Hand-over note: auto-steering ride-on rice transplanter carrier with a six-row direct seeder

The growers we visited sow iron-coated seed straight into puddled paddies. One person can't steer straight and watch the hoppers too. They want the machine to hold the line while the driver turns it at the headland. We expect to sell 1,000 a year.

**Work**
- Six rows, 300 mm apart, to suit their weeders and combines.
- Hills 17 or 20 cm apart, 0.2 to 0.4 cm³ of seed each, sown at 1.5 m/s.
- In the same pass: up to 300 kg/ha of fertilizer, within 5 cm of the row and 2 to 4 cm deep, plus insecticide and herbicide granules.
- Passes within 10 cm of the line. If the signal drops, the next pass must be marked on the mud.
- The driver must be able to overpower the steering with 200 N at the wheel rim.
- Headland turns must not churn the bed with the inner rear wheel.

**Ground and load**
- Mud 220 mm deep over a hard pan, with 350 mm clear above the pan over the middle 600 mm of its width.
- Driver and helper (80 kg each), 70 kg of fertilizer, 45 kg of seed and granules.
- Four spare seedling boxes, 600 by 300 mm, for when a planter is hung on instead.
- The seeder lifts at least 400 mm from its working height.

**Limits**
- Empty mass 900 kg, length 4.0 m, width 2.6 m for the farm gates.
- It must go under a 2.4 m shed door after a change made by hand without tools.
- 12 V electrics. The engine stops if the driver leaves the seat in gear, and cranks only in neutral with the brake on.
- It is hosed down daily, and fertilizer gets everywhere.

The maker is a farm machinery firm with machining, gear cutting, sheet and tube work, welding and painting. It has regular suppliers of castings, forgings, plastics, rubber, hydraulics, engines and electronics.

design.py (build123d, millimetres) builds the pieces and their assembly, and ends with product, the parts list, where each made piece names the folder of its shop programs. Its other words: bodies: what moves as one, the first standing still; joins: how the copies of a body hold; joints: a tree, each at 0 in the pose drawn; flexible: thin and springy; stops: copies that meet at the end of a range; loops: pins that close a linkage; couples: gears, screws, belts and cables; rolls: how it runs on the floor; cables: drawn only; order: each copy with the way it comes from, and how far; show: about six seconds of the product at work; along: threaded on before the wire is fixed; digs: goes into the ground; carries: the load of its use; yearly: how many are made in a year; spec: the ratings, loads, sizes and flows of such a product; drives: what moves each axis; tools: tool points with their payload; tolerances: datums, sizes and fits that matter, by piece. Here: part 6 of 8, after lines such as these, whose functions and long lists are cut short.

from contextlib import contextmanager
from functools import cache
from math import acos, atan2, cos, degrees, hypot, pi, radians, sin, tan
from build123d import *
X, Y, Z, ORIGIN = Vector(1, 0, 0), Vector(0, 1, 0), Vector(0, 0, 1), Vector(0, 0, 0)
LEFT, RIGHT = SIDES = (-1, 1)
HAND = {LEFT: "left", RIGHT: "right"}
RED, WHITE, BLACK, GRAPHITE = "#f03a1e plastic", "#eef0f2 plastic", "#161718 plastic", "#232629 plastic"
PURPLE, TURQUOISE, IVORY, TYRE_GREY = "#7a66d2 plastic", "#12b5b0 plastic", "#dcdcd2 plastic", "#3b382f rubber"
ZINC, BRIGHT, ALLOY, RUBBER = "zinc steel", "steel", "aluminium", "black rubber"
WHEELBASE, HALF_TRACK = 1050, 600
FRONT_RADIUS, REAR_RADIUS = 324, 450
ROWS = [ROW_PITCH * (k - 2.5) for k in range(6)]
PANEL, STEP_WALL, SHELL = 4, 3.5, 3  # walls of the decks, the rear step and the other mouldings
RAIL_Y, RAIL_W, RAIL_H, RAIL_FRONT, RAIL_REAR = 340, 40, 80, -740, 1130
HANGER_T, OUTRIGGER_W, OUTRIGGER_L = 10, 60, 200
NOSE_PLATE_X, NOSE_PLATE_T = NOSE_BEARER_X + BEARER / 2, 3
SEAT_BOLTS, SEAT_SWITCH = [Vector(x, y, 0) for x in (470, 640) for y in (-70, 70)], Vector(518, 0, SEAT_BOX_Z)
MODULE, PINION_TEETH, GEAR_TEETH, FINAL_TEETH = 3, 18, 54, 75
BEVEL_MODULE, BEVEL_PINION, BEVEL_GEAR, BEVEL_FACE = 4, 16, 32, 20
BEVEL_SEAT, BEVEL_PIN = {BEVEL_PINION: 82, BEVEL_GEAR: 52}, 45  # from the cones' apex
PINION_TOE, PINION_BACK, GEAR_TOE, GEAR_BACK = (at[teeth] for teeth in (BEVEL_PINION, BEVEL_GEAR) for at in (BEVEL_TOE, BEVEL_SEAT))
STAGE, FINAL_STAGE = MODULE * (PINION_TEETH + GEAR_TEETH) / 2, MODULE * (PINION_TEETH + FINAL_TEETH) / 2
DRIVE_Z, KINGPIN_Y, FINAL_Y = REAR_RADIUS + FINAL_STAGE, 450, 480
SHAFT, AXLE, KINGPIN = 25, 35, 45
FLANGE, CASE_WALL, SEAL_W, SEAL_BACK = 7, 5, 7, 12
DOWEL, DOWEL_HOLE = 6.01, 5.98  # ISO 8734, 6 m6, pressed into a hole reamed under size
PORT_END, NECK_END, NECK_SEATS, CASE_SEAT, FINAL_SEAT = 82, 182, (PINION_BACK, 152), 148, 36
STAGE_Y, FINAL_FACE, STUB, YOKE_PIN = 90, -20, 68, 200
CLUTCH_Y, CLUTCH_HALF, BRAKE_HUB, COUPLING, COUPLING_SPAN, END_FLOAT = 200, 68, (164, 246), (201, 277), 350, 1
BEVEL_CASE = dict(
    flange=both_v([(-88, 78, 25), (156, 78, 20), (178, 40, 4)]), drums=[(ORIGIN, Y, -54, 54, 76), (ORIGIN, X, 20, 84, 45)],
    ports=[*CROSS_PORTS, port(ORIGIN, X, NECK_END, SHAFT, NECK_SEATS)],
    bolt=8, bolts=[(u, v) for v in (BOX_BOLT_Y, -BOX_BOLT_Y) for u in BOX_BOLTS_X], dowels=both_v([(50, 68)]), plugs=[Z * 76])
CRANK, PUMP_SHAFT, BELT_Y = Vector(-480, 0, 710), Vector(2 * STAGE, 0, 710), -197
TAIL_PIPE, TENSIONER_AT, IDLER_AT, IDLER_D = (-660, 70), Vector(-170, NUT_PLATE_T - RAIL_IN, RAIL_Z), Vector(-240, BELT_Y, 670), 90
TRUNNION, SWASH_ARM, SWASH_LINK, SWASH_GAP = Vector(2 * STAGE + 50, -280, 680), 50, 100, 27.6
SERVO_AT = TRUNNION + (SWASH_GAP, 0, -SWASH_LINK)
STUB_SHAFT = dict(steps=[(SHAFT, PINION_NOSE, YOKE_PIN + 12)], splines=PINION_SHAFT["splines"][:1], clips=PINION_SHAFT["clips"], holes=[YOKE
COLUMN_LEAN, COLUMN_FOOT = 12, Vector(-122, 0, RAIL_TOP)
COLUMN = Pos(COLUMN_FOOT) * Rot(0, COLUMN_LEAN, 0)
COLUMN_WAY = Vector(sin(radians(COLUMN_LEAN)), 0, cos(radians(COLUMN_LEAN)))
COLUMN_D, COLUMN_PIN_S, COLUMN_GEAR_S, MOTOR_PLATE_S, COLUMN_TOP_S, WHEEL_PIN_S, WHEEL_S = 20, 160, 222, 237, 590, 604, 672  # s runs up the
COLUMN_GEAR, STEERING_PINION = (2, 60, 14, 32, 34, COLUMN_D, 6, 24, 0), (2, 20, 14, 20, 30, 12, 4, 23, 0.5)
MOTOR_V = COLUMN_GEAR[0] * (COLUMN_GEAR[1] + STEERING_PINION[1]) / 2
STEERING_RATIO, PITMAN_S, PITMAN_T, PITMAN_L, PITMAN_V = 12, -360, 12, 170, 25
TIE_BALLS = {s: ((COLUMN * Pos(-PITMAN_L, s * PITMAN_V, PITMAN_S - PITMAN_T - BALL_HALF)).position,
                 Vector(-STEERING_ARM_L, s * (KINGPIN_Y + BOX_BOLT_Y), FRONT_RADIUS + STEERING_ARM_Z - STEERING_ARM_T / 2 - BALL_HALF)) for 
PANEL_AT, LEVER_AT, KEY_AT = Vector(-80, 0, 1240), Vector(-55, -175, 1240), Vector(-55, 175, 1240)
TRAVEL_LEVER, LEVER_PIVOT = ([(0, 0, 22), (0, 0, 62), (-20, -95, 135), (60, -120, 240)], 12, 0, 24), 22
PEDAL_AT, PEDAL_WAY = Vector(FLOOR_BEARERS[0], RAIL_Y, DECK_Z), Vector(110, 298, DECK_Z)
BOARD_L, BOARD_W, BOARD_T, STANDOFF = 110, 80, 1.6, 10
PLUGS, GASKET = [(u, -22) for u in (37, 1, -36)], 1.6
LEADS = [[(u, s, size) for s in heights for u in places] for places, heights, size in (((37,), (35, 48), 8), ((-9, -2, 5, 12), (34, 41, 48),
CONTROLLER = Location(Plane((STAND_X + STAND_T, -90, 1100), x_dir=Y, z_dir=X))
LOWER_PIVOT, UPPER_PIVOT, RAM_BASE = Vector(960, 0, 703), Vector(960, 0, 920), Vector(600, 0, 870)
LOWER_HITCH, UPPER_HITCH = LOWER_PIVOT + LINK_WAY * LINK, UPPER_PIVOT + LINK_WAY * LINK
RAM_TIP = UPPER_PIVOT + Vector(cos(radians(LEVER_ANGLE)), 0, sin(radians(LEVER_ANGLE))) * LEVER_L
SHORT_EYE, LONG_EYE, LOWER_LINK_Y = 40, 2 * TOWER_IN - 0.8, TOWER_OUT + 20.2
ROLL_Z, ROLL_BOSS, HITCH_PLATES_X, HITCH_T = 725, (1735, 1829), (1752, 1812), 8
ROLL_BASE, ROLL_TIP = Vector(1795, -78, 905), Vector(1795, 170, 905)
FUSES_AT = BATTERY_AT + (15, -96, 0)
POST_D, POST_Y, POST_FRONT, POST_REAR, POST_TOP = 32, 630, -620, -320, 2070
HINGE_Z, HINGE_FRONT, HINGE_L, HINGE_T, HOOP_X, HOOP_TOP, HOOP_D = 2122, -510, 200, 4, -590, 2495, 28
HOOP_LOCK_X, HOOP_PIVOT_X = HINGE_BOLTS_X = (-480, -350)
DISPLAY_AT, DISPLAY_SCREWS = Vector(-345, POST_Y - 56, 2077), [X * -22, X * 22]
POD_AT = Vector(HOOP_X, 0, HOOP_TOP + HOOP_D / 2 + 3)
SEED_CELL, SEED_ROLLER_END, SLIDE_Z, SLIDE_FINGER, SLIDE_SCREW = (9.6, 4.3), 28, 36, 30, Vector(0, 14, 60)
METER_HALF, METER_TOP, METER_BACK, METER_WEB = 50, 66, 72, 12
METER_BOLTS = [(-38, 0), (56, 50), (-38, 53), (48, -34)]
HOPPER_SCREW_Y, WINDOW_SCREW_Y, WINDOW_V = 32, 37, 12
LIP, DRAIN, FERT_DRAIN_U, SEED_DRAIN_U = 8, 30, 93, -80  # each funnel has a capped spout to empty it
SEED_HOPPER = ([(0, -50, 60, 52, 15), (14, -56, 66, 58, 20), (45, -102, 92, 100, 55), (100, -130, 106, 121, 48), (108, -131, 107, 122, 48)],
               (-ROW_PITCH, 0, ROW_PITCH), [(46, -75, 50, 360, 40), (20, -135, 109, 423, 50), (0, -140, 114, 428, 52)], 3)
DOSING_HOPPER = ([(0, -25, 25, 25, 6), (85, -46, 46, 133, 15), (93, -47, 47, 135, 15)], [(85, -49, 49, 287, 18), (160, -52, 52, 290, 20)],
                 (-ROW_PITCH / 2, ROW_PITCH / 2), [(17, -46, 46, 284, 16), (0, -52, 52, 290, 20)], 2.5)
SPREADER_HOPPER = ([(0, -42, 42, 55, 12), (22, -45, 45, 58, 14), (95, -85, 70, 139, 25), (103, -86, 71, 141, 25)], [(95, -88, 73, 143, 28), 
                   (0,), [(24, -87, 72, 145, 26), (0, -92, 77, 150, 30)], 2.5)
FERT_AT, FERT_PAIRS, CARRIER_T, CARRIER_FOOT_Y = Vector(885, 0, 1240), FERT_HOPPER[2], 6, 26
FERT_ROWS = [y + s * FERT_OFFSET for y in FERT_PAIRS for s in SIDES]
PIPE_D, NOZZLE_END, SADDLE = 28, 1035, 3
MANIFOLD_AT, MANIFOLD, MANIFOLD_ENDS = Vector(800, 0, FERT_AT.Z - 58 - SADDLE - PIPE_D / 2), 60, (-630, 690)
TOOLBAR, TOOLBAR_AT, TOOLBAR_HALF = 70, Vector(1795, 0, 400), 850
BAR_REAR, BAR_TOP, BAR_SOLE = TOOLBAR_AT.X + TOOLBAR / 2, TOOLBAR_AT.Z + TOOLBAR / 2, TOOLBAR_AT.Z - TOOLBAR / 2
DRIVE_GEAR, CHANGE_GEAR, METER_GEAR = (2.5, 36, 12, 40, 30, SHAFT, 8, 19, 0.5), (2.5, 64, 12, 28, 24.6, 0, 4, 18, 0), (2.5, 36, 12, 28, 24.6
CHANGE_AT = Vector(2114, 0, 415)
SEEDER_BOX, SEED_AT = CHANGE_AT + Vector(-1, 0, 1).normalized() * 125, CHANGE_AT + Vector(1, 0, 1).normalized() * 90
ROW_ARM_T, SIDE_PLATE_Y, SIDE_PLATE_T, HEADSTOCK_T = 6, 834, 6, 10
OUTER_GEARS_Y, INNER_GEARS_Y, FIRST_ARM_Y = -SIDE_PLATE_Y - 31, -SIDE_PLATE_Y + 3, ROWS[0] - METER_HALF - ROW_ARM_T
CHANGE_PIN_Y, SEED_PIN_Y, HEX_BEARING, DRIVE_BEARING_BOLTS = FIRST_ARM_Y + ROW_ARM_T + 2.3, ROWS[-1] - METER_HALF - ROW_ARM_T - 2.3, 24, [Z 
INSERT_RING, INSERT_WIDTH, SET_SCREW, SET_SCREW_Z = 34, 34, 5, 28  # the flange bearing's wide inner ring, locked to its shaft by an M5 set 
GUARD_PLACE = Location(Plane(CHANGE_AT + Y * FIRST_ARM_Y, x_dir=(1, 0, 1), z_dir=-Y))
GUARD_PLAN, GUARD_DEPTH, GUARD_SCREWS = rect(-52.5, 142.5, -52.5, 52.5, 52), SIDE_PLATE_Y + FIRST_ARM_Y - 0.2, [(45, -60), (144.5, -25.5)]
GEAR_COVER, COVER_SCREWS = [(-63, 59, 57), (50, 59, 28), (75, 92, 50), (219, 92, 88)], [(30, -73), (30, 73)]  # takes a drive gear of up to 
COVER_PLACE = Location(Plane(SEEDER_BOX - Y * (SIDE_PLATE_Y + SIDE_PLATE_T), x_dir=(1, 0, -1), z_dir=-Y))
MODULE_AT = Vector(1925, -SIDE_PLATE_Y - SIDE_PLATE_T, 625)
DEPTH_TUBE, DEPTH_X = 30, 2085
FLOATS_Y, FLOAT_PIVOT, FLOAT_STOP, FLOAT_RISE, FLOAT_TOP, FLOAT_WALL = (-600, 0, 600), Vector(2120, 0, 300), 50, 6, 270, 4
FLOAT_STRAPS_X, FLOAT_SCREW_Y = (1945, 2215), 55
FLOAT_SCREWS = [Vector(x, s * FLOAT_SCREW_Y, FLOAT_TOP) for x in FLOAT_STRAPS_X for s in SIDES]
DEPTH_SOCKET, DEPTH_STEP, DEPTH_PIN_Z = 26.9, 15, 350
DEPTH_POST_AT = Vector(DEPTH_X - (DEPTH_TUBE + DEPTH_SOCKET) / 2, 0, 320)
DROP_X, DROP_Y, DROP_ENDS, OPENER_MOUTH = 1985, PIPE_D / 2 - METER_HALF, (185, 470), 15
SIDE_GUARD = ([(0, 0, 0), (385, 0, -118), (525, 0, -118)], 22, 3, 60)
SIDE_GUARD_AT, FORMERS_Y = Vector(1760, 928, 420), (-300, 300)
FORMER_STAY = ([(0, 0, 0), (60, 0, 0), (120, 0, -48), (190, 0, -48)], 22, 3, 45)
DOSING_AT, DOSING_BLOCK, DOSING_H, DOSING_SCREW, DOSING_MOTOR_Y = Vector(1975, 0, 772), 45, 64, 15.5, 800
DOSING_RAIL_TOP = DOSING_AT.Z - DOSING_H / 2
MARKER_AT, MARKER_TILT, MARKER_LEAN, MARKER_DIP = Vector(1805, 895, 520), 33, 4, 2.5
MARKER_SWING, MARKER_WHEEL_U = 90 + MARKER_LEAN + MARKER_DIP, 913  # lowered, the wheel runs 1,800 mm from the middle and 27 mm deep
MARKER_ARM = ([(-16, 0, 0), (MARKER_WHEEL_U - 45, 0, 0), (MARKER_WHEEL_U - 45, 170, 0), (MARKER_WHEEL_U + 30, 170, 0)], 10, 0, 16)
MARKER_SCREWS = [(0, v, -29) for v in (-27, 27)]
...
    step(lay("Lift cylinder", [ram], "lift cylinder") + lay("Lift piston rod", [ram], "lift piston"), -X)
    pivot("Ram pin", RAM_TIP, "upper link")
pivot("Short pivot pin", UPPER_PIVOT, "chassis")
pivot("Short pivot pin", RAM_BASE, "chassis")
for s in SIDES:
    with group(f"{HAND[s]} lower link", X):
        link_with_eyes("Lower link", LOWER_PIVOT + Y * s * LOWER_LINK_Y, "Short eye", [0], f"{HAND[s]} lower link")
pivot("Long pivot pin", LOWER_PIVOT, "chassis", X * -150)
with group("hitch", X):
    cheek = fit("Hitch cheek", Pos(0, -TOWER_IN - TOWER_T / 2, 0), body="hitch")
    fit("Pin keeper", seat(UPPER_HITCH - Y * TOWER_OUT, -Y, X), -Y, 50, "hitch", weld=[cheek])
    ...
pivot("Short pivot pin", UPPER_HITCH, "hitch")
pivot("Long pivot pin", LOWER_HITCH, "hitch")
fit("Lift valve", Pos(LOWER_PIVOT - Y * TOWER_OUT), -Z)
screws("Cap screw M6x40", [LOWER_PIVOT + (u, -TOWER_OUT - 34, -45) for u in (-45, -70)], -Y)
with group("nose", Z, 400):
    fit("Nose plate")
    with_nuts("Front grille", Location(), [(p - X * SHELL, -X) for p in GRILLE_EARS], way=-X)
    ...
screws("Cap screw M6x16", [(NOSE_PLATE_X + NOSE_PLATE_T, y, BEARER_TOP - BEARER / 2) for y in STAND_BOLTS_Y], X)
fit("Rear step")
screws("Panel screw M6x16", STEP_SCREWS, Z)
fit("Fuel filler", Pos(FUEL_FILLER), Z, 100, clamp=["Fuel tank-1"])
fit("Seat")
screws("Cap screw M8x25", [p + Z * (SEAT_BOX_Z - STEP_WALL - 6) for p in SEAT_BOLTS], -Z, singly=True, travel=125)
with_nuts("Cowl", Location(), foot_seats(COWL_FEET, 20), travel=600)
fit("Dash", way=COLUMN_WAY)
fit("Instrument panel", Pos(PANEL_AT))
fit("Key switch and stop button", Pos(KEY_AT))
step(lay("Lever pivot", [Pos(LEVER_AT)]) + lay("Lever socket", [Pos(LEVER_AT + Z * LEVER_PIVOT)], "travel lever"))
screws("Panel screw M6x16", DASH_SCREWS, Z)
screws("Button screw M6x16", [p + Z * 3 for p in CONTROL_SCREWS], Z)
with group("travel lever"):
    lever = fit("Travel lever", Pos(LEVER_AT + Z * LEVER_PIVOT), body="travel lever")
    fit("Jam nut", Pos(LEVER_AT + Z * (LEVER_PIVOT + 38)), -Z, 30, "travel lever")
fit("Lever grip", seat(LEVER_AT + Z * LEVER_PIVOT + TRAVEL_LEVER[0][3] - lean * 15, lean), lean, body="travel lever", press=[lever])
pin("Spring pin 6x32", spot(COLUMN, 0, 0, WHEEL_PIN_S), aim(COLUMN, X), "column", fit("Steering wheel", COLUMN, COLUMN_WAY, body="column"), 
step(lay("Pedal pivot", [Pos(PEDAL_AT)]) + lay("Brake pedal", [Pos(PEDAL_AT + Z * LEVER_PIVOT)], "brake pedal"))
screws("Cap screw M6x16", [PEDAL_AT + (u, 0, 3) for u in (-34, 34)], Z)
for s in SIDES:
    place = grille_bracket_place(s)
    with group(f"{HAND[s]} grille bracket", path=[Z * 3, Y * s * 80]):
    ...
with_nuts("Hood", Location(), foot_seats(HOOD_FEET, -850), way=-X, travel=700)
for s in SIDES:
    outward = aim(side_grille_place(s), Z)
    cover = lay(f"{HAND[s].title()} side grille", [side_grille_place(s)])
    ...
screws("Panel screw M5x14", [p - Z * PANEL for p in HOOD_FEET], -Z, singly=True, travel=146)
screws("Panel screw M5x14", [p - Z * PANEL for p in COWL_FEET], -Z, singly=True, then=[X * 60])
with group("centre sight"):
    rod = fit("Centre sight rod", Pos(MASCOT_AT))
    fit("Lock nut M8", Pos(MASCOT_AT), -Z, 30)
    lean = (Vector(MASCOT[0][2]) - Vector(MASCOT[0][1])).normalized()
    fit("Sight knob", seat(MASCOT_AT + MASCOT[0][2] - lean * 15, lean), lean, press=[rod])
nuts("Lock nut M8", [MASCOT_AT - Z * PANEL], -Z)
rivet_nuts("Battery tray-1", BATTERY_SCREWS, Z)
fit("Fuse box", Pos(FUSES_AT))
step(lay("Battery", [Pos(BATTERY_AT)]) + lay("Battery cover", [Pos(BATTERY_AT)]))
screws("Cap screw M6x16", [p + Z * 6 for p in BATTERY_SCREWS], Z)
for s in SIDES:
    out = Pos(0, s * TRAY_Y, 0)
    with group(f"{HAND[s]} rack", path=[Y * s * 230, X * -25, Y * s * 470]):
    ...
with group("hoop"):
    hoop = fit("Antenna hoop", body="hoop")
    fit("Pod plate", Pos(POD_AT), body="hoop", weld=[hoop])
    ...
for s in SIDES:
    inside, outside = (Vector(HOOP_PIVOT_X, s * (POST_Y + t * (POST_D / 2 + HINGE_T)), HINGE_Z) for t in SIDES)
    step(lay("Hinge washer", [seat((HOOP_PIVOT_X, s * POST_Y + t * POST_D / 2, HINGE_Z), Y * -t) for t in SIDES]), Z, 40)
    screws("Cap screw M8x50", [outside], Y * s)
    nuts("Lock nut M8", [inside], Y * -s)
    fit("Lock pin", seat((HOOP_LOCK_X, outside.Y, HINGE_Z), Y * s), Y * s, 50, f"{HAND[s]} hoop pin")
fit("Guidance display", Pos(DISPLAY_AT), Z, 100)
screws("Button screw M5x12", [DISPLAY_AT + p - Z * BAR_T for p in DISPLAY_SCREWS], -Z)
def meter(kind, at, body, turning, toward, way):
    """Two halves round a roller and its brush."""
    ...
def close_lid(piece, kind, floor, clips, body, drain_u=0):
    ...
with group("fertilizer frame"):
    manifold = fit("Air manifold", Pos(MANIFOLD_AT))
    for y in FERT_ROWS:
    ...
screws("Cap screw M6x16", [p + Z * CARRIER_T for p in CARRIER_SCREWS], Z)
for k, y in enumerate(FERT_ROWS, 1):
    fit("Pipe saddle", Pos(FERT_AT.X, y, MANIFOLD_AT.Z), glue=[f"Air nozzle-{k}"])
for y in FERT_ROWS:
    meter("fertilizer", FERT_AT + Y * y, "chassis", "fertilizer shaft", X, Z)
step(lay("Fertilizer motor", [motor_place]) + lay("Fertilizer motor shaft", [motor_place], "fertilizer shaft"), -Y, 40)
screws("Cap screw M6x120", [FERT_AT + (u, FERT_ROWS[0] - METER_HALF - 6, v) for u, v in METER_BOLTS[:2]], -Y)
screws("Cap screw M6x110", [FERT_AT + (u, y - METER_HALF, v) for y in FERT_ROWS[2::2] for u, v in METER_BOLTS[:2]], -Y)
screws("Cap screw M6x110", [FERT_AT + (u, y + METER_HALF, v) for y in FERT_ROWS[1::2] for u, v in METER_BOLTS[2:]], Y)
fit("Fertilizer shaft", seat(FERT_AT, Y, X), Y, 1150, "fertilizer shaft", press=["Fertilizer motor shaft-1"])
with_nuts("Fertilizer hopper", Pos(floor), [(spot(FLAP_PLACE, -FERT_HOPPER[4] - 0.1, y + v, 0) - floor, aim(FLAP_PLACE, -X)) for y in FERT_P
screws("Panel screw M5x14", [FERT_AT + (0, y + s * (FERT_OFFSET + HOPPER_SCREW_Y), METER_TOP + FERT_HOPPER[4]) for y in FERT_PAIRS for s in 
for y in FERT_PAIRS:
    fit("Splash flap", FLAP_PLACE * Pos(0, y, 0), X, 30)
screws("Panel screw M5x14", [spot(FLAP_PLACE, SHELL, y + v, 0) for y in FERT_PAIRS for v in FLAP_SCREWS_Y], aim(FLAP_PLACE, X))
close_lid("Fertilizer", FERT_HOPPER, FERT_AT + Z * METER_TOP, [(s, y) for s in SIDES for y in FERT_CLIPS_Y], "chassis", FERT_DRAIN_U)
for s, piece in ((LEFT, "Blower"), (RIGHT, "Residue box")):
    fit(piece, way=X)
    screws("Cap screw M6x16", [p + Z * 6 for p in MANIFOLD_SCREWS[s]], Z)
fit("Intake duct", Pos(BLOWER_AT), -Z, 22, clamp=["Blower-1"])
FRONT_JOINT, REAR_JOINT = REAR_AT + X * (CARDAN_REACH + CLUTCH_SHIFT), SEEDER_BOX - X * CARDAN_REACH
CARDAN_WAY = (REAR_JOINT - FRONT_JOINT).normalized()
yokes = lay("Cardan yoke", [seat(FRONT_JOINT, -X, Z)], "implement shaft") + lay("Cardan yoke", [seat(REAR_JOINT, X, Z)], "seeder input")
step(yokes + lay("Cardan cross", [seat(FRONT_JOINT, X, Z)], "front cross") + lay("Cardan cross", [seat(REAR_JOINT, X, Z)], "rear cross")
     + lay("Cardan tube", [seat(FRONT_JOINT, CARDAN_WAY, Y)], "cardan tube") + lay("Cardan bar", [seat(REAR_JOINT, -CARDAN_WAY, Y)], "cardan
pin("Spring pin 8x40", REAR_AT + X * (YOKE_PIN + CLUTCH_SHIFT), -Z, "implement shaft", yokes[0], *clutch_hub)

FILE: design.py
# Seeder
with group("seeder", X, 400):
    on = dict(body="seeder")
    toolbar = fit("Toolbar", Pos(TOOLBAR_AT), **on)
    headstock = fit("Headstock", way=X, weld=[toolbar], **on)
    roll_pin = fit("Roll pin", seat((ROLL_BOSS[0], 0, ROLL_Z), X, Y), -X, weld=[headstock], **on)
    fit("Actuator stud", seat(ROLL_TIP + X * 15, X), -X, weld=[headstock], **on)
    for s in SIDES:
        fit("Headstock rib", Pos(BAR_REAR, s * 68, 0), Y * s, 60, weld=[headstock, toolbar], **on)
        fit("Case lug", seat(SEEDER_BOX - Z * (FLANGE + HANGER_T / 2), Z * -s, -X), X, weld=[headstock], **on)
    arms = [fit("Row arm", Pos(0, y - METER_HALF, 0), X, weld=[toolbar], **on) for y in ROWS]
    depth_tube = fit("Depth tube", Pos(DEPTH_X, 0, BAR_SOLE - DEPTH_TUBE / 2), -Z, weld=arms, **on)
    for y, arm in zip(ROWS, arms):
        fit("Seed shield", Pos(0, y, 0), X, weld=[arm], **on)
        fit("Opener pipe", Pos(DROP_X, y + DROP_Y, DROP_ENDS[0]), weld=[arm], **on)
    for y in FLOATS_Y:
        fit("Depth socket", Pos(DEPTH_POST_AT.X, y, DEPTH_PIN_Z - DEPTH_STEP), -Z, weld=[depth_tube], **on)
    posts = []
    for s, y in zip(SIDES, FORMERS_Y):
        plate = fit("Side plate", Pos(0, s * (SIDE_PLATE_Y + SIDE_PLATE_T / 2) + SIDE_PLATE_T / 2, 0), Y * s, weld=[toolbar], **on)
        posts.append(fit("Dosing post", Pos(DOSING_AT.X, s * (SIDE_PLATE_Y - 12.5), TOOLBAR_AT.Z), weld=[plate], **on))
        outer_bar = fit("Guard bracket", Pos(TOOLBAR_AT + (0, s * (TOOLBAR_HALF - 40), -1)) * swung(-s), Y * s, weld=[toolbar], **on)
        sleeve = fit("Guard plate", seat(TOOLBAR_AT + (0, s * (SIDE_GUARD_AT.Y - SIDE_GUARD[1] / 2), -1), Y * s, X), Y * s, weld=[outer_bar], **on)
        for piece, start, path, to in (("Side guard", flipped([SIDE_GUARD_AT], s)[0], SIDE_GUARD[0], sleeve), ("Former stay", Vector(SPREADER_STAY[0][0]) + Y * y, FORMER_STAY[0], depth_tube)):
            fit("Groove former", Pos(start + path[-1] + (20, 0, -11)), -Z, weld=[fit(piece, Pos(start), X, weld=[to], **on)], **on)
        fit("Mud guard", Pos(0, s * 625, 0), -X, weld=[toolbar], **on)
        fit("Marker bracket", seat(*flipped([MARKER_AT], s), heading(MARKER_TILT), heading(MARKER_TILT + 90)), weld=[outer_bar], **on)
    dosing_rail = fit("Dosing rail", Pos(DOSING_AT.X, 0, DOSING_RAIL_TOP), weld=posts, **on)
    fit("Spreader plate", Pos(SPREADER_AT), weld=[fit("Spreader stay", way=X, weld=[depth_tube], **on)], **on)

    rivet_nuts(toolbar, [(TOOLBAR_AT.X, s * 25, BAR_SOLE) for s in SIDES], -Z, **on)
    rivet_nuts(dosing_rail, [(DOSING_AT.X + s * 12, DOSING_MOTOR_Y + 66, DOSING_RAIL_TOP) for s in SIDES], Z, **on)
    rivet_nuts(dosing_rail, [(DOSING_AT.X + s * DOSING_SCREW, y, DOSING_RAIL_TOP) for y in ROWS for s in SIDES], Z, d=5, **on)
    for piece, tube_path, open_ends in (("Side guard", SIDE_GUARD, 2), ("Former stay", FORMER_STAY, 1)):
        for k, place in enumerate(PLACES[piece], 1):
            plug_ends(f"{piece}-{k}", place, *tube_path, ends=open_ends, **on)

    with group("seeder bevel case", path=[heading(45) * 85, Z * 90, Y * 130, X * 170]):
        SLANT = heading(45)
        long_shaft = fit("Seeder drive shaft", seat(SEEDER_BOX, -Y, SLANT), body="seeder drive")
        seal(SEEDER_BOX, -Y, PORT_END, housing="seeder", come=Y)
        bearing(SEEDER_BOX - Y * GEAR_BACK, -Y, "seeder drive", long_shaft, housing="seeder", come=Y)
        MESH["seeder gear"] = pinned("Seeder bevel gear", SEEDER_BOX, -Y, SLANT, "seeder drive", long_shaft, BEVEL_PIN, Y)
        cross_ends(SEEDER_BOX, Y, "seeder drive", long_shaft, ["End cap"], "seeder")
        outer = seat(SEEDER_BOX - Y * SIDE_PLATE_Y, Y, Z)
        step(lay("Flange bearing", [outer], "seeder") + lay("Flange bearing ring", [outer], "seeder drive"), -Y, 70)
        screws("Set screw M5x5", [spot(outer, SHAFT / 2 + SET_SCREW, 0, SET_SCREW_Z)], aim(outer, X), "seeder drive")
        with group("seeder input", -X):
            stub = shaft_in("Stub shaft", STUB_SHAFT, seat(SEEDER_BOX, -X, Z), "seeder input")
            MESH["seeder pinion"] = neck_end(SEEDER_BOX, -X, Z, "seeder input", stub)
        close_case(("Bevel case half",), BEVEL_CASE, seat(SEEDER_BOX, Z, -X), BEVEL_CASE["bolts"][::3], "seeder")
    screws("Cap screw M8x25", [SEEDER_BOX + (-u, v, FLANGE) for u, v in BEVEL_CASE["bolts"] if u > 0], Z, "seeder")
    screws("Cap screw M8x16", [outer.position + p + Y * 10 for p in DRIVE_BEARING_BOLTS], Y, "seeder", singly=True, then=[X * 40, Z * 100])
    for y, host, way in ((-SIDE_PLATE_Y - SIDE_PLATE_T, "Side plate-1", -Y), (FIRST_ARM_Y, arms[0], Y)):
        rings = [lay(f"Hexagon bearing {part} ring", [seat(CHANGE_AT + Y * y, Y, SLANT)], body)[0] for part, body in (("inner", "change shaft"), ("outer", "seeder"))]
        step(rings, way, 20)
        join("press", rings[1], host)
    SEED_SLANT = heading(45 + 180 / METER_GEAR[1])
    with group("meter gears", SLANT, 220):
        fit("Gear guard", GUARD_PLACE, **on)
        MESH["idler"] = fit("Meter gear", seat(CHANGE_AT + Y * INNER_GEARS_Y, Y, SLANT), Y, 30, "change shaft")
        MESH["seed"] = fit("Meter gear", seat(SEED_AT + Y * INNER_GEARS_Y, Y, SEED_SLANT), Y, 30, "seed shaft")
    screws("Button screw M5x8", [spot(GUARD_PLACE, *p, SHELL) for p in GUARD_SCREWS], -Y, "seeder")
    with group("change shaft", -Y, 80):
        change_shaft = fit("Change shaft", seat(CHANGE_AT, Y, SLANT), body="change shaft")
        MESH["change"] = fit("Change gear", seat(CHANGE_AT + Y * OUTER_GEARS_Y, Y, SLANT), -Y, body="change shaft")
        pin("Spring pin 4x28", CHANGE_AT + Y * (OUTER_GEARS_Y + CHANGE_GEAR[7]), SLANT, "change shaft", MESH["change"], change_shaft)
    pin("Spring pin 4x20", CHANGE_AT + Y * CHANGE_PIN_Y, SLANT, "change shaft", change_shaft)
    MESH["drive"] = pinned("Drive gear", SEEDER_BOX + Y * OUTER_GEARS_Y, Y, SLANT, "seeder drive", long_shaft, DRIVE_GEAR[7], -Y)
    for y in ROWS:
        meter("seed", SEED_AT + Y * y, "seeder", "seed shaft", SEED_SLANT, X)
        screws("Cap screw M6x110", [SEED_AT + (u, y + METER_HALF, v) for u, v in METER_BOLTS[:2]], Y, "seeder", singly=True)
        fit("Meter window", seat(SEED_AT + (METER_BACK, y, WINDOW_V), X, Z), X, 30, **on)
    screws("Button screw M5x12", [SEED_AT + (METER_BACK + 2.5, y + s * WINDOW_SCREW_Y, WINDOW_V) for y in ROWS for s in SIDES], X, "seeder")
    pin("Spring pin 4x28", SEED_AT + Y * SEED_PIN_Y, SEED_SLANT, "seed shaft", fit("Seed shaft", seat(SEED_AT, Y, SEED_SLANT), Y, 1700, "seed shaft"))
    screws("Thumb screw", [spot(place, *SLIDE_SCREW) for place in PLACES["Cell slide"]], aim(PLACES["Cell slide"][0], Y), "seed shaft", travel=10)
    step(lay("Gear cover", [COVER_PLACE], "seeder"), path=[Y * -34, Z * 250])
    screws("Panel screw M6x16", [spot(COVER_PLACE, *p, SHELL) for p in COVER_SCREWS], -Y, "seeder")
    fit("Grommet 28", seat(MODULE_AT + Z * 26, Y), -Y, 20, **on)
    step(lay("Grommet 16", [Pos(DOSING_AT.X, y, DOSING_RAIL_TOP - 25) for y in ROWS], "seeder"), -Z, 20)
    for piece in ("Implement module", "Module cover"):
        fit(piece, seat(MODULE_AT, -Y, X), -Y, **on)
    screws("Panel screw M6x45", [MODULE_AT - Y * 36], -Y, "seeder")

    for y in (ROWS[1], ROWS[4]):
        floor = SEED_AT + (0, y, METER_TOP)
        fit("Seed hopper", Pos(floor), **on)
        screws("Panel screw M5x14", [floor + (0, v + s * HOPPER_SCREW_Y, SEED_HOPPER[4]) for v in SEED_HOPPER[2] for s in SIDES], Z, "seeder")
        close_lid("Seed", SEED_HOPPER, floor, [(s, 0) for s in SIDES], "seeder", SEED_DRAIN_U)
    step(lay("Dosing block", [Pos(DOSING_AT + Y * y) for y in ROWS], "seeder"))
    for y in FLOATS_Y:
        floor = DOSING_AT + (0, y, DOSING_H / 2)
        fit("Insecticide hopper", Pos(floor), **on)
        screws("Cap screw M5x80", [floor + (s * DOSING_SCREW, v, DOSING_HOPPER[4]) for v in DOSING_HOPPER[2] for s in SIDES], Z, "seeder")
        close_lid("Insecticide", DOSING_HOPPER, floor, [(s, 0) for s in SIDES], "seeder")
    dosing_shaft = fit("Dosing shaft", seat(DOSING_AT, Y, Z), Y, 1600, "dosing shaft")
    rotor = lay("Dosing motor shaft", [seat(DOSING_AT + Y * DOSING_MOTOR_Y, Y, Z)], "dosing shaft")
    step(lay("Dosing motor", [Pos(DOSING_AT + Y * DOSING_MOTOR_Y)], "seeder") + rotor, Y, 60)
    screws("Cap screw M6x16", [(DOSING_AT.X + s * 12, DOSING_MOTOR_Y + 66, DOSING_RAIL_TOP + 6) for s in SIDES], Z, "seeder")
    pin("Spring pin 4x20", DOSING_AT + Y * (DOSING_MOTOR_Y - 13), Z, "dosing shaft", dosing_shaft, rotor[0])

    SPINNER_AT = Vector(SPINNER_X, 0, SPREADER_AT.Z - SPREADER_SOLE)
    fit("Granule shutter", Pos(SPREADER_AT - Z * SPREADER_SOLE), X, **on)
    screws("Cap screw M6x12", paired([SPREADER_AT + (*SHUTTER_SCREW, -SPREADER_SOLE - 6)]), -Z, "seeder")
    rotor = lay("Spinner motor shaft", [Pos(SPINNER_AT)], "spinner")
    step(lay("Spinner motor", [Pos(SPINNER_AT)], "seeder") + rotor, X)
    screws("Cap screw M6x12", [SPINNER_AT + (0, s * 28, -6) for s in SIDES], -Z, "seeder")
    pin("Spring pin 4x20", SPINNER_AT - Z * 174, X, "spinner", fit("Spinner disc", Pos(SPINNER_AT - Z * 196), -Z, 40, "spinner"), rotor[0])
    housing = fit("Spreader housing", **on)
    fit("Spreader keypad", seat(KEYPAD_AT, (4, 0, 3), (3, 0, -4)), X, glue=[housing], **on)
    fit("Herbicide hopper", Pos(SPREADER_AT), **on)
    screws("Panel screw M6x16", [SPREADER_AT + (0, s * 36, SPREADER_HOPPER[4]) for s in SIDES], Z, "seeder")
    close_lid("Herbicide", SPREADER_HOPPER, SPREADER_AT, [(s, 0) for s in SIDES], "seeder")

    fit("Float sensor", Pos(TOOLBAR_AT.X, 0, BAR_SOLE), -Z, **on)
    screws("Cap screw M6x16", [(TOOLBAR_AT.X, s * 25, BAR_SOLE - 6) for s in SIDES], -Z, "seeder")
    FLOATS = dict(zip(("left float", "centre float", "right float"), FLOATS_Y))
    for body, y in FLOATS.items():
        with group(f"{body} hanger", -Z, 100):
            fit("Depth post", Pos(DEPTH_POST_AT + Y * y), weld=[fit("Float hanger", Pos(FLOAT_PIVOT + Y * y), **on)], **on)
        screws("Knob screw M8x25", [(DEPTH_POST_AT.X, y - DEPTH_SOCKET / 2, DEPTH_PIN_Z)], -Y, "seeder", then=[Z * 70] * (y == 0))
        with group(body, -Z, 100):
            inserts = lay("Float nut", [Pos(p + Y * y) for p in FLOAT_SCREWS], body)
            join("crimp", fit("Float", Pos(0, y, 0), body=body), *inserts)
            step(inserts, Z, 20)
            with group(f"{body} bracket"):
                channel = fit("Float bracket", Pos(0, y, 0), body=body)
                for x in FLOAT_STRAPS_X:
                    fit("Float strap", Pos(x, y, FLOAT_TOP), -Z, body=body, weld=[channel])
            screws("Panel screw M6x16", [p + (0, y, 3) for p in FLOAT_SCREWS], Z, body)
        for u in (0, -FLOAT_STOP):
            clevis(66, FLOAT_PIVOT + (u, y - 32.6, 0), -Y, -Z, body)

    MARKERS, MARKER_MOUNTS = {}, {}
    for s in SIDES:
        body, axis, centre = f"{HAND[s]} marker", heading(MARKER_TILT), flipped([MARKER_AT], s)[0]
        mount = MARKER_MOUNTS[s] = seat(centre, axis, heading(MARKER_TILT + 90))
        out = aim(mount * Rot(0, 0, -MARKER_LEAN if s == LEFT else -90 - MARKER_DIP), X)
        arm_place = MARKERS[s] = seat(centre, axis * -s, out)
        step(lay("Marker motor", [mount], "seeder") + lay("Marker motor shaft", [seat(centre, axis, out)], body), path=[axis * -46, Y * s * 150])
        screws("Button screw M6x12", [spot(mount, u, v, w + 4) for u, v, w in MARKER_SCREWS], axis, "seeder")
        with group(body, out, 40):
            arm = fit("Marker arm", arm_place, body=body)
            fit("Marker gusset", arm_place, axis * -s, body=body, weld=[arm])
            hub_at = spot(arm_place, MARKER_WHEEL_U, MARKER_ARM[0][-1][1], 0)
            fit("Shaft retainer", seat(hub_at - out * 14.3, -out), out, 60, body, press=[arm])
            fit("Marker wheel", seat(hub_at, out, axis), out, 60, f"{body} wheel")
            fit("Shaft retainer", seat(hub_at + out * 14.3, out), out, 60, body, press=[arm])
        screws("Cap screw M8x16", [centre + axis * 21], axis, body)
fit("Spring pin 12x55", seat((ROLL_BOSS[0] - 6.5, 0, ROLL_Z), Y), Y, 58, "seeder", press=[roll_pin])
yoke_pin = lay("Spring pin 8x40", [Pos(SEEDER_BOX - X * YOKE_PIN)], "seeder input")
step(yoke_pin, path=[Z * 85, Y * 60])
join("press", *yoke_pin, yokes[1], stub)
fit("Shoulder screw", seat(ROLL_TIP - X * 15, -X), -X, 50, "seeder")

# ---------------------------------------------------------------- hoses and cables

CABLES, TAKEN = [], {}


def cable(d, *way, finish=RUBBER):
    """Points along its way; a body's name says what carries the points after it."""
    body, points = "chassis", []
    for item in way:
        if isinstance(item, str):
            body = item
        else:
            points.append((body, Vector(item)))
    chords = [(b[1] - a[1]) / (b[1] - a[1]).length ** 2 for a, b in zip(points, points[1:])]
    tangents = [chords[0], *(a + b for a, b in zip(chords, chords[1:])), chords[-1]]
    CABLES.append({"d": d, "finish": finish, "through": [[*point, tangent.normalized()] for point, tangent in zip(points, tangents)]})


def outlet(name, place, places, r, lengths):
    """The next free place in a ring of leads that leave by one hole."""
    k = TAKEN[name] = TAKEN.get(name, 0) + 1
    return [spot(place * Rot(0, 0, 360 * k / places), r, 0, s) for s in lengths]


def plug(number):
    """From one of the controller's plugs, through the next free hole of the cable seal."""
    k = TAKEN[number] = TAKEN.get(number, -1) + 1
    u, s, _ = LEADS[number - 1][k]
    v = PLUGS[number - 1][1] + (s - 41) / 2
    return [spot(CONTROLLER, u, *p) for p in ((v, STANDOFF + BOARD_T), (v - 1, s - 16), (-38, s - 0.5), (-54, s), (-75, s))]


def module():
    return ["seeder", *outlet("module", seat(MODULE_AT + Z * 26, Y), 9, 9, (-2, 25))]


def fused(k):
    """From the fuse box, over the rail, into the engine bay."""
    x = FUSES_AT.X + (15, 30, -15, 0, 40, 23, -30, -40, 7)[k]
    return [(x, FUSES_AT.Y - 21, 745), (x, 570, 748), (x, 420, 790), (x, RAIL_Y, 803), (x, 280, 798)]


def rearward(k):
    """Down the engine bay and along the left of the transmission."""
    y = -146 + 6.5 * k
    return [(-135, y, 980), (-125, y, 850), (-50, y, 775), (380, y, 760), (540, y, 700), (745, y, 700), (800, y, 800)]


# Fertilizer hoses and insecticide tubes
for nozzle, row, arch in zip(FERT_ROWS, ROWS, (-630, -410, -190, 245, 410, 620)):
    y = row + DROP_Y
    crest, fall = [(NOZZLE_END, nozzle, MANIFOLD_AT.Z), (NOZZLE_END + 40, nozzle, MANIFOLD_AT.Z), "upper link", (1480, (nozzle + 3 * arch) / 4, 1105)], ["seeder", (1711, arch, 931)]
    tail = [(1829, (arch + y) / 2, 735), (1960, y, 590), (DROP_X, y, DROP_ENDS[1] + 20), (DROP_X, y, DROP_ENDS[1])]
    cable(32, *crest, *fall, *tail, finish=WHITE)
    if row == ROWS[0]:
        cable(36, *fall, *tail)  # a sleeve against chafing
    if row > ROWS[1]:
        body, at, way = CABLES[-1]["through"][2]
        cable(35, body, at - way * 4, at + way * 4)  # a band
    cable(12, "seeder", (DOSING_AT.X, row, DOSING_RAIL_TOP), (DOSING_AT.X, row, 705), (2005, row, 615), (2068, row, 525), (2110, row, 425), (2128, row, 350), finish=IVORY)

# Oil: the auxiliary pump draws from the gear case through the strainer and filter, and feeds the steering, the lift valve and then the
# hydrostatic loop's charge; what that spills goes through the cooler and back into the gear case.
cable(18, OIL_SUCTION + (0, -30, -20), OIL_SUCTION + (0, -60, -20), (30, -235, 475), (130, -268, 500), (178, -268, 500))
cable(13, (166, -255, 725), (120, -255, 725), (-60, -262, 690), (-170, -262, 625), (-255, -140, 590), (-275, 60, 640), (-280, 160, 850), (-295, 162, 950), (-335, 162, 970))
cable(13, (-335, 162, 1060), (-285, 162, 1045), (-258, 165, 950), (-258, 160, 800), (-200, 110, 720), (-70, 20, 710), OIL_RETURN + (0, 55, 20), OIL_RETURN + (0, 30, 20))
cable(13, (200, -250, 760), (190, -250, 775), (60, -240, 782), (-30, -218, 790), (-75, -170, 806), (-100, -130, 860), (-105, -80, 880), (-105, -55, 880))
cable(13, (-50, 0, 862), (-30, 0, 860), (10, -60, 850), (0, -110, 800), (80, -105, 760), (480, -80, 705), (700, -110, 640), (860, -120, 585), (895, -120, 620), (895, -120, 633))
cable(13, (865, -139, 665), (865, -160, 665), (780, -205, 660), (420, -230, 700), (290, -240, 725), (266, -240, 725))
cable(13, (895, -120, 675), (895, -120, 700), (850, -140, 820), (790, -110, 935), (720, -30, 955), "lift cylinder", (650, 0, 920), (642, 0, 891))

# Fuel and its return, coolant (two), intake air, side clutches (crossed, so that the inner wheel is freed) and brake
cable(8, (542, 160, 830), (525, 160, 822), (510, 160, 765), (300, 150, 765), (-80, 130, 780), (-280, 110, 780), (-325, 100, 880), (-345, 100, 895))
cable(6, (542, 172, 830), (525, 172, 822), (510, 172, 765), (300, 185, 760), (-80, 190, 770), (-280, 128, 780), (-325, 122, 880), (-345, 122, 895))
cable(26, (-560, 176, 1040), (-560, 140, 1040))
cable(26, (-420, 176, 925), (-420, 140, 925))
cable(36, (-325, -70, 1058), (-330, -70, 1035), (-360, -70, 1005), (-385, -70, 1000))

for s in SIDES:
    cable(5, "pitman", spot(COLUMN, 15, s * -30, PITMAN_S - 6), spot(COLUMN, 20, s * -70, PITMAN_S - 6), "chassis", (60, s * -110, 440), (280, 0, 455 + 6 * s), (500, s * 120, 475), (880, s * CLUTCH_Y, 600), (975, s * (CLUTCH_Y + 10), DRIVE_Z + 52), (WHEELBASE - 10 + s * 10, s * (CLUTCH_Y + 10), DRIVE_Z + 52))
cable(5, PEDAL_AT + (25, 0, 10), PEDAL_AT + (55, -15, 15), PEDAL_WAY + Z * 5, PEDAL_WAY - Z * 40, (STAGE, 215, 680), (STAGE, 215, DRIVE_Z + 58))

# Battery, key switch and controller
for x, end in ((-520, [(-520, 200, 790), (-520, 170, 790)]), (-390, [(-330, 200, 790), (-330, 40, 790)])):
    cable(10, (x, 659, 850), (x, 645, 843), (x, 620, 780), (x, 560, 755), (x, 420, 790), (x, RAIL_Y, 803), (x, 280, 795), *end)
cable(8, (-500, 659, 850), (-500, 642, 840), FUSES_AT + (-38, 5, 75), FUSES_AT + (-38, 5, 52))
cable(8, *fused(0), (-290, 205, 822), (-245, 70, 865), (-185, 55, 885), (-170, -10, 940), (-172, -50, 990), *plug(1)[::-1])
cable(5, *fused(1), (-285, 212, 815), (-240, 86, 870), (-180, 85, 900), (-150, 125, 1020), (-150, 150, 1130), (-90, 176, 1190), KEY_AT - Z * 22, KEY_AT)
cable(5, *fused(2), (-470, 200, 790), (-470, 170, 790))
cable(7, *plug(1), (-162, -28, 1000), (-160, 5, 1035), (-135, 35, 1115), (-105, MOTOR_V, 1135), spot(COLUMN, -31, MOTOR_V, 335))
cable(4, *plug(2), (-140, -90, 980), spot(COLUMN, -25, -45, 133), spot(COLUMN, -15, -26, 131))
for at in (PANEL_AT, LEVER_AT):
    cable(4, *plug(2), (-150, -90, 1005), (-125, -90, 1040), (-120, (at.Y - 100) / 2, 1150), at - Z * 25, at)
cable(4, *plug(2), (-140, -90, 960), (-170, -20, 945), (-130, 140, 900), (-80, 170, 785), (80, 280, 775), PEDAL_WAY + (-5, 0, -20), PEDAL_WAY + (-5, 0, 5), PEDAL_AT + (20, -17, 20))
cable(4, *plug(2), (-145, -90, 970), (-200, -40, 915), (-290, 50, 920), (-345, 70, 920))
cable(4, *plug(2), *rearward(5), (795, -112, 860), (780, -70, 885), "lift cylinder", (770, -20, 855))
cable(5, *plug(2), (-140, -85, 950), (-175, 0, 935), (-165, 150, 880), (-130, 200, 780), (-110, 300, 700), (-125, 400, 705), (-150, 600, 722), (-185, 652, 790), (POST_REAR, 655, 1020),
      (POST_REAR, 655, 1070), (POST_REAR, 655, 1900), (POST_REAR, 655, 1950), (-335, 668, 2080), "hoop", (-385, 664, 2150), (-520, 648, 2165), (HOOP_X + 21, 615, 2230), (HOOP_X + 20, 606, 2280), (HOOP_X + 20, 568, 2440), (HOOP_X + 20, 490, HOOP_TOP),
      (HOOP_X + 20, 240, HOOP_TOP + 3), (HOOP_X + 22, 200, HOOP_TOP + 5), POD_AT + (40, 120, 20), POD_AT + (40, 100, 20))
cable(4, "hoop", POD_AT + (35, 100, 20), POD_AT + (35, 120, 20), (HOOP_X + 21, 200, HOOP_TOP - 4), (HOOP_X + 20, 240, HOOP_TOP - 7), (HOOP_X + 20, 490, HOOP_TOP - 8),
      (HOOP_X + 20, 560, 2436), (HOOP_X + 21, 596, 2260), (HOOP_X + 24, 602, 2220), (-500, 604, 2170), (-400, 603, 2168), "chassis", DISPLAY_AT + (-10, 15, 100), DISPLAY_AT + (0, 10, 75))
cable(5, *plug(2), *rearward(4), (900, -125, 950), (1030, -115, 975), "upper link", (1200, -45, 925), (1550, -120, 880), "seeder", (1790, -300, 840), (1900, -640, 700), *module()[:0:-1])
cable(5, *plug(3), *rearward(0)[:3], (260, -146, 775), (335, -250, 735), SERVO_AT + (42, 0, 122), SERVO_AT + (42, 0, 110))
cable(5, *plug(3), *rearward(3)[:5], (700, -124, 680), (780, -120, 654), (800, -120, 654))
cable(5, *plug(3), *rearward(2), (900, -300, 985), (915, -520, 1020), (905, -550, 1120), (FERT_AT.X, -590, 1190), (FERT_AT.X, -590, 1210))
cable(4, *plug(2), *rearward(1)[:3], (260, -139, 775), (345, -245, 740), SERVO_AT + (52, 8, 122), SERVO_AT + (52, 8, 110))
cable(4, *plug(2), *rearward(6)[:5], (745, -116, 708), (792, -124, 800), (893, -300, 995), (905, -520, 1025), (895, -550, 1120), (FERT_AT.X, -580, 1190), (FERT_AT.X, -580, 1210))
cable(4, *plug(2), *rearward(7)[:4], (490, -50, 762), (SEAT_SWITCH.X, -10, 830), SEAT_SWITCH - Z * 80, SEAT_SWITCH + Z * 6)
cable(4, *plug(3), (-150, -110, 970), (-195, -60, 915), (-280, 55, 935), (-345, 85, 935))
cable(5, *fused(8), (-295, 198, 830), (-250, 60, 878), (-190, 30, 900), (-165, -70, 940), (-165, -120, 990), *plug(3)[::-1])

# From their fuses and relays to the blower, the fan and the lamps
cable(6, *fused(4), (-300, 224, 775), (-80, 214, 765), (380, 110, 757), (465, 20, 742), (520, -139, 705), (745, -139, 700), (800, -139, 800), (910, -300, 970), (930, -520, 1010), (930, -560, 1100), (925, -630, 1150), (920, -657, 1152))
cable(5, *fused(5), (-432, 215, 810), (-432, 198, 845), (-432, 198, 875))
for s, k, crossing in ((RIGHT, 6, []), (LEFT, 7, [(-705, 150, 775), (-712, 0, 770), (-705, -150, 775)])):
    cable(4, *fused(k), (-540, 222 + 4 * s, 800), (-630, 205, 805), *crossing, (-660, s * 200, 850), (-668, s * 190, 960), (-678, s * 170, 1025), (-686, s * 150, 1058), (NOSE_PLATE_X, s * 150, 1062))

# Implement
cable(5, *fused(3), (-300, 215, 765), (-80, 205, 755), (380, 100, 745), (540, 60, 700), (745, 60, 700), (830, 60, 800), (900, 70, 950), (1030, 70, 975), "upper link", (1200, 45, 925), (1550, -90, 895), "seeder", (1790, -290, 852), (1893, -640, 712), *module()[:0:-1])
cable(4, REAR_AT + (YOKE_PIN + 22, -38, 0), REAR_AT + (YOKE_PIN + 22, -60, -5), REAR_AT + (YOKE_PIN, -92, 20), (1080, -85, 720), (1045, -70, 880), "upper link", (1200, -55, 915), (1550, -130, 868), "seeder", (1790, -310, 828), (1890, -640, 690), *module()[:0:-1])
cable(4, "seeder", (SPINNER_X - 10, -15, 1030), (2392, -28, 1040), (2380, -24, 1050), (2378, -14, 1050))
cable(4, "seeder", (SPINNER_X + 18, 0, 1005), (2470, 0, 990), KEYPAD_AT - (12, 0, 9), KEYPAD_AT)
cable(5, *module(), (1880, -790, 640), (1800, -830, 630), (1730, -875, 606), spot(MARKER_MOUNTS[LEFT], 100, 0, -52))
cable(5, *module(), (1925, -700, 698), (1925, -640, 700), (1925, 640, 700), (1920, 700, 700), (1830, 820, 650), (1730, 875, 606), spot(MARKER_MOUNTS[RIGHT], 100, 0, -52))
cable(5, *module(), (1935, -700, 710), (1938, -640, 714), (1938, 700, 714), (1938, 750, 717), (1935, 815, 750), (DOSING_AT.X - 24, 830, 760))
cable(5, *module(), (1910, -640, 725), (1860, -200, 930), "roll actuator", ROLL_BASE + (35, 30, 45), ROLL_BASE + (20, 35, 40))
cable(5, *module(), (1940, -700, 686), (1946, -640, 688), (1950, -160, 684), (1960, -100, 680), (2100, 0, 655), (2290, 0, 660), (2322, 8, 780), (2345, 26, 880), (2385, 30, 1000), (SPINNER_X - 10, 15, 1030))
cable(4, *module(), (1900, -700, 560), (1870, -600, 456), (1866, -550, 448), (1865, -180, 448), (1865, -135, 440), (1850, -100, 360), (1825, -15, 350), (TOOLBAR_AT.X + 13, 0, 350))

# ---------------------------------------------------------------- joints, gearing and drives

def hinge(name, on, at, axis, span=None, moves=None, kind="hinge", **words):
    return {"name": name, "type": kind, "on": on, "moves": moves or name, "at": Vector(at), "axis": axis, **({"range": span} if span else {}), **words}


def geared(follows, drive, ratio, follower, driver, **words):
    return {"follows": follows, "drive": drive, "ratio": ratio, "between": [MESH.get(follower, follower), MESH.get(driver, driver)], **words}


def running(angle):
    """The rear wheels turn forward by the angle; the engine and the meters keep pace."""
    return {"left rear wheel": -angle, "crankshaft": -18 * angle, "fertilizer shaft": 3 * angle, "dosing shaft": angle, "spinner": 9 * angle}


def closing(first, second, at, axis=Y, **words):
    return {"between": [first, second], "at": at, "axis": axis, **words}


# A turn of the rear wheels, 2,827 mm, turns the seed rollers 2.34 times: hills are 201 mm apart, and 8.2 fall in a second at 1.65 m/s.
# Other pairs of 100 teeth under the gear cover give other spacings: 40:60, packed with the machine, gives 170 mm.
BEVEL, SPUR, FINAL = BEVEL_GEAR / BEVEL_PINION, GEAR_TEETH / PINION_TEETH, FINAL_TEETH / PINION_TEETH
JOINTS = [
    hinge("steering", "chassis", COLUMN_FOOT, COLUMN_WAY, [-48 * STEERING_RATIO, 48 * STEERING_RATIO], "column"),  # 42 degrees at the inner wheel, 36 at the outer
    hinge("steering motor", "chassis", spot(COLUMN, 0, MOTOR_V, MOTOR_PLATE_S), COLUMN_WAY),
    hinge("pitman", "chassis", spot(COLUMN, 0, 0, PITMAN_S), COLUMN_WAY),
    hinge("crankshaft", "chassis", CRANK, Y),
    hinge("hydrostatic pump", "chassis", PUMP_SHAFT, Y),
    hinge("belt roller", "chassis", IDLER_AT, Y),
    hinge("hydrostatic motor", "chassis", INPUT_AT, Y),
    hinge("countershaft", "chassis", COUNTER_AT, Y),
    hinge("front axle", "chassis", AXLE_AT, Y),
    hinge("propeller shaft", "chassis", COUNTER_AT, X),
    hinge("cross shaft", "chassis", REAR_AT, Y),
    hinge("implement shaft", "chassis", REAR_AT, X),
    hinge("swash", "chassis", SERVO_AT, X, [-18, 18], "servo arm"),
    hinge("swash link", "servo arm", SERVO_AT + Y * SWASH_ARM, X),
    hinge("swash lever", "chassis", TRUNNION, X),
    hinge("travel lever", "chassis", LEVER_AT + Z * LEVER_PIVOT, Y, [-20, 20], holds_by=["Lever pivot-1", "Lever socket-1"]),
    hinge("brake pedal", "chassis", PEDAL_AT + Z * LEVER_PIVOT, Y, [-20, 20], holds_by=["Pedal pivot-1", "Brake pedal-1"]),
    hinge("lift", "chassis", UPPER_PIVOT, -Y, [-17, 37], "upper link"),  # at -17 the floats lie on the hard pan
    hinge("hitch", "upper link", UPPER_HITCH, Y),
    hinge("lift cylinder", "chassis", RAM_BASE, Y),
    hinge("lift piston", "lift cylinder", RAM_BASE, (RAM_TIP - RAM_BASE).normalized(), kind="slide"),
    hinge("implement roll", "hitch", (ROLL_BOSS[1], 0, ROLL_Z), X, [-6, 6], "seeder"),
    hinge("roll actuator", "hitch", ROLL_BASE, X),
    hinge("roll rod", "roll actuator", ROLL_BASE, Y, kind="slide"),
    hinge("front cross", "implement shaft", FRONT_JOINT, Z),
    hinge("cardan tube", "front cross", FRONT_JOINT, Y),
    hinge("cardan bar", "cardan tube", FRONT_JOINT, CARDAN_WAY, kind="slide"),
    hinge("rear cross", "cardan bar", REAR_JOINT, Y),
    hinge("seeder input", "seeder", SEEDER_BOX, X),
    hinge("seeder drive", "seeder", SEEDER_BOX, Y),
    hinge("change shaft", "seeder", CHANGE_AT, Y),
    hinge("seed shaft", "seeder", SEED_AT, Y),
    hinge("dosing shaft", "seeder", DOSING_AT, Y),
    hinge("spinner", "seeder", SPINNER_AT, Z),
    hinge("fertilizer shaft", "chassis", FERT_AT, Y),
    hinge("hoop", "chassis", (HOOP_PIVOT_X, POST_Y, HINGE_Z), Y, [0, 180], holds_by="hand"),  # its weight lays it on a rest at either end
    *(hinge(f"{HAND[s]} hoop pin", "chassis", (HOOP_LOCK_X, s * POST_Y, HINGE_Z), Y * s, [0, 50], kind="slide", loose=True) for s in SIDES),
    *(hinge(name, "seeder", FLOAT_PIVOT + Y * y, Y, [0, FLOAT_RISE], holds_by="load") for name, y in FLOATS.items()),
]
LOOPS = [closing("swash link", "swash lever", TRUNNION + Y * SWASH_ARM, X), closing("lift piston", "upper link", RAM_TIP),
         closing("roll rod", "seeder", ROLL_TIP, X), *(closing("rear cross", "seeder input", REAR_JOINT + Z * reach, Z) for reach in (0, 29))]  # two points of one trunnion
COUPLES = [
    geared("steering motor", "steering", -COLUMN_GEAR[1] / STEERING_PINION[1], "Steering pinion-1", "Column gear-1"),
    geared("pitman", "steering", 1 / STEERING_RATIO, "Power steering output-1", "Power steering input-1", unit=True),
    geared("cross shaft", "left rear wheel", -FINAL, ("final pinion", LEFT), ("final gear", LEFT)),
    geared("right rear wheel", "cross shaft", -1 / FINAL, ("final gear", RIGHT), ("final pinion", RIGHT)),
    geared("propeller shaft", "cross shaft", BEVEL, "propeller pinion", "cross"),
    geared("implement shaft", "cross shaft", -BEVEL, "implement", "cross"),  # the side clutches and the implement clutch stay engaged
    geared("countershaft", "propeller shaft", BEVEL, "take-off", "propeller gear"),
    geared("hydrostatic motor", "countershaft", -SPUR, "input", ("counter", LEFT)),
    geared("front axle", "countershaft", -1 / SPUR, "ring", ("counter", RIGHT)),
    {"follows": "hydrostatic pump", "drive": "crankshaft", "between": ["Pump pulley-1", "Engine pulley-1"], "belt": "Belt-1"},
    {"follows": "belt roller", "drive": "crankshaft", "between": ["Tensioner roller-1", "Engine pulley-1"], "belt": "Belt-1"},
    geared("seeder drive", "seeder input", -1 / BEVEL, "seeder gear", "seeder pinion"),
    geared("change shaft", "seeder drive", -DRIVE_GEAR[1] / CHANGE_GEAR[1], "change", "drive"),
    geared("seed shaft", "change shaft", -1, "seed", "idler"),
]
for s in SIDES:
    hand, kingpin = HAND[s], Vector(0, s * KINGPIN_Y, FRONT_RADIUS)
    JOINTS += [
        hinge(f"{hand} half shaft", "chassis", AXLE_AT, Y),
        hinge(f"{hand} king shaft", "chassis", kingpin, Z),
        hinge(f"{hand} kingpin", "chassis", kingpin, Z, moves=f"{hand} knuckle"),
        hinge(f"{hand} king pinion", f"{hand} knuckle", kingpin, Z),
        hinge(f"{hand} front wheel", f"{hand} knuckle", (0, s * HALF_TRACK, FRONT_RADIUS), Y),
        hinge(f"{hand} tie rod", "pitman", TIE_BALLS[s][0], COLUMN_WAY, kind="ball"),
        hinge(f"{hand} rear wheel", "chassis", (WHEELBASE, s * HALF_TRACK, REAR_RADIUS), Y),
        hinge(f"{hand} lower link", "chassis", LOWER_PIVOT + Y * s * LOWER_LINK_Y, -Y),
        hinge(f"{hand} marker", "seeder", MARKERS[s].position, heading(MARKER_TILT), [0, MARKER_SWING]),
        hinge(f"{hand} marker wheel", f"{hand} marker", spot(MARKERS[s], MARKER_WHEEL_U, MARKER_ARM[0][-1][1], 0), aim(MARKERS[s], X)),
    ]
    LOOPS.append(closing(f"{hand} king shaft", f"{hand} king pinion", kingpin + (SHAFT / 2 - 1, 0, PINION_BACK - 10), X))  # a tooth of the spline
    LOOPS += [closing(f"{hand} tie rod", f"{hand} knuckle", TIE_BALLS[s][1], Z, type="ball"), closing(f"{hand} lower link", "hitch", LOWER_HITCH + Y * s * LOWER_LINK_Y)]
    COUPLES += [geared(f"{hand} half shaft", "front axle", 1, ("side gear", s), "ring", unit=True),  # running straight
                geared(f"{hand} king shaft", f"{hand} half shaft", s / BEVEL, ("king gear", s), ("half", s)),
                geared(f"{hand} front wheel", f"{hand} king pinion", s / BEVEL, ("front wheel", s), ("king pinion", s))]


if __name__ == "__main__":
    assembly = Compound(children=[
        *copies("Panel screw M5x14", make_panel_screw(5, 14)),  # Panel screw M5x14
        *copies("Panel screw M6x16", make_panel_screw(6, 16)),  # Panel screw M6x16
        *copies("Panel screw M6x45", make_panel_screw(6, 45)),  # Panel screw M6x45
        *copies("Rivet nut M5", make_rivet_nut(5)),  # Rivet nut M5
        *copies("Rivet nut M6", make_rivet_nut(6)),  # Rivet nut M6
        *copies("Press-in nut", make_press_in_nut()),  # Press-in nut
        *copies("Jam nut", make_jam_nut()),  # Jam nut
        *copies("Tube plug 18", make_tube_plug(18, 1.5)),  # Tube plug 18
        *copies("Tube plug 22", make_tube_plug(22, 3)),  # Tube plug 22
        *copies("Tube plug 25", make_tube_plug(25, 3)),  # Tube plug 25
        *copies("Tube plug 28", make_tube_plug(28, 2)),  # Tube plug 28
        *copies("Grommet 10", make_grommet(10, 5.3, 2)),  # Grommet 10
        *copies("Grommet 16", make_grommet(16, 12.2, 2.5)),  # Grommet 16
        *copies("Grommet 28", make_grommet(28, 24, SIDE_PLATE_T)),  # Grommet 28
        *copies("Flange screw M6x10", make_flange_screw()),  # Flange screw M6x10
        *copies("Lock nut M6", make_lock_nut(6, 10, 5.2, 7)),  # Lock nut M6
        *copies("Lock nut M8", make_lock_nut(8, 13, 6.8, 9.2)),  # Lock nut M8
        *copies("Lock nut M10", make_lock_nut(10, 16, 8.4, 11.4)),  # Lock nut M10
        *copies("Spring pin 4x20", make_spring_pin(4, 20)),  # Spring pin 4x20
        *copies("Spring pin 4x28", make_spring_pin(4, 28)),  # Spring pin 4x28
        *copies("Spring pin 6x32", make_spring_pin(6, 32)),  # Spring pin 6x32
        *copies("Spring pin 8x40", make_spring_pin(8, 40)),  # Spring pin 8x40
        *copies("Spring pin 12x55", make_spring_pin(12, 55)),  # Spring pin 12x55
        *copies("Dowel 6x12", make_spring_pin(DOWEL, 12)),  # Dowel 6x12
        *copies("Circlip 25", make_circlip(25)),  # Circlip 25
        *copies("Circlip 30", make_circlip(30)),  # Circlip 30
        *copies("Circlip 40", make_circlip(40)),  # Circlip 40
        *copies("Circlip 45", make_circlip(45)),  # Circlip 45
        *copies("Hub bolt", make_hub_bolt()),  # Hub bolt
        *copies("Screw plug", make_screw_plug()),  # Screw plug
        *copies("Knob screw M8x25", make_knob_screw()),  # Knob screw M8x25
        *copies("Rail", make_rail()),  # Rail
        *copies("Nut plate", make_nut_plate()),  # Nut plate
        *copies("Pedal boss", make_pedal_boss()),  # Pedal boss
        *copies("Long stringer", make_long_stringer()),  # Long stringer
        *copies("Short stringer", make_short_stringer()),  # Short stringer
        *copies("Short bearer", make_short_bearer()),  # Short bearer
        *copies("Long bearer", make_long_bearer()),  # Long bearer
        *copies("Step bearer", make_step_bearer()),  # Step bearer
        *copies("Hopper bearer", make_hopper_bearer()),  # Hopper bearer
        *copies("Splash plate", make_splash_plate()),  # Splash plate
        *copies("Cross member", make_cross_member()),  # Cross member
        *copies("Outrigger", make_outrigger()),  # Outrigger
        *copies("Front hanger", make_front_hanger()),  # Front hanger
        *copies("Hanger yoke", make_hanger_yoke()),  # Hanger yoke
        *copies("Rear hanger", make_rear_hanger()),  # Rear hanger
        *copies("Hanger gusset", make_hanger_gusset()),  # Hanger gusset
        *copies("Hanger lug", make_hanger_lug()),  # Hanger lug
        *copies("Case post", make_case_post()),  # Case post
        *copies("Case lug", make_case_lug()),  # Case lug
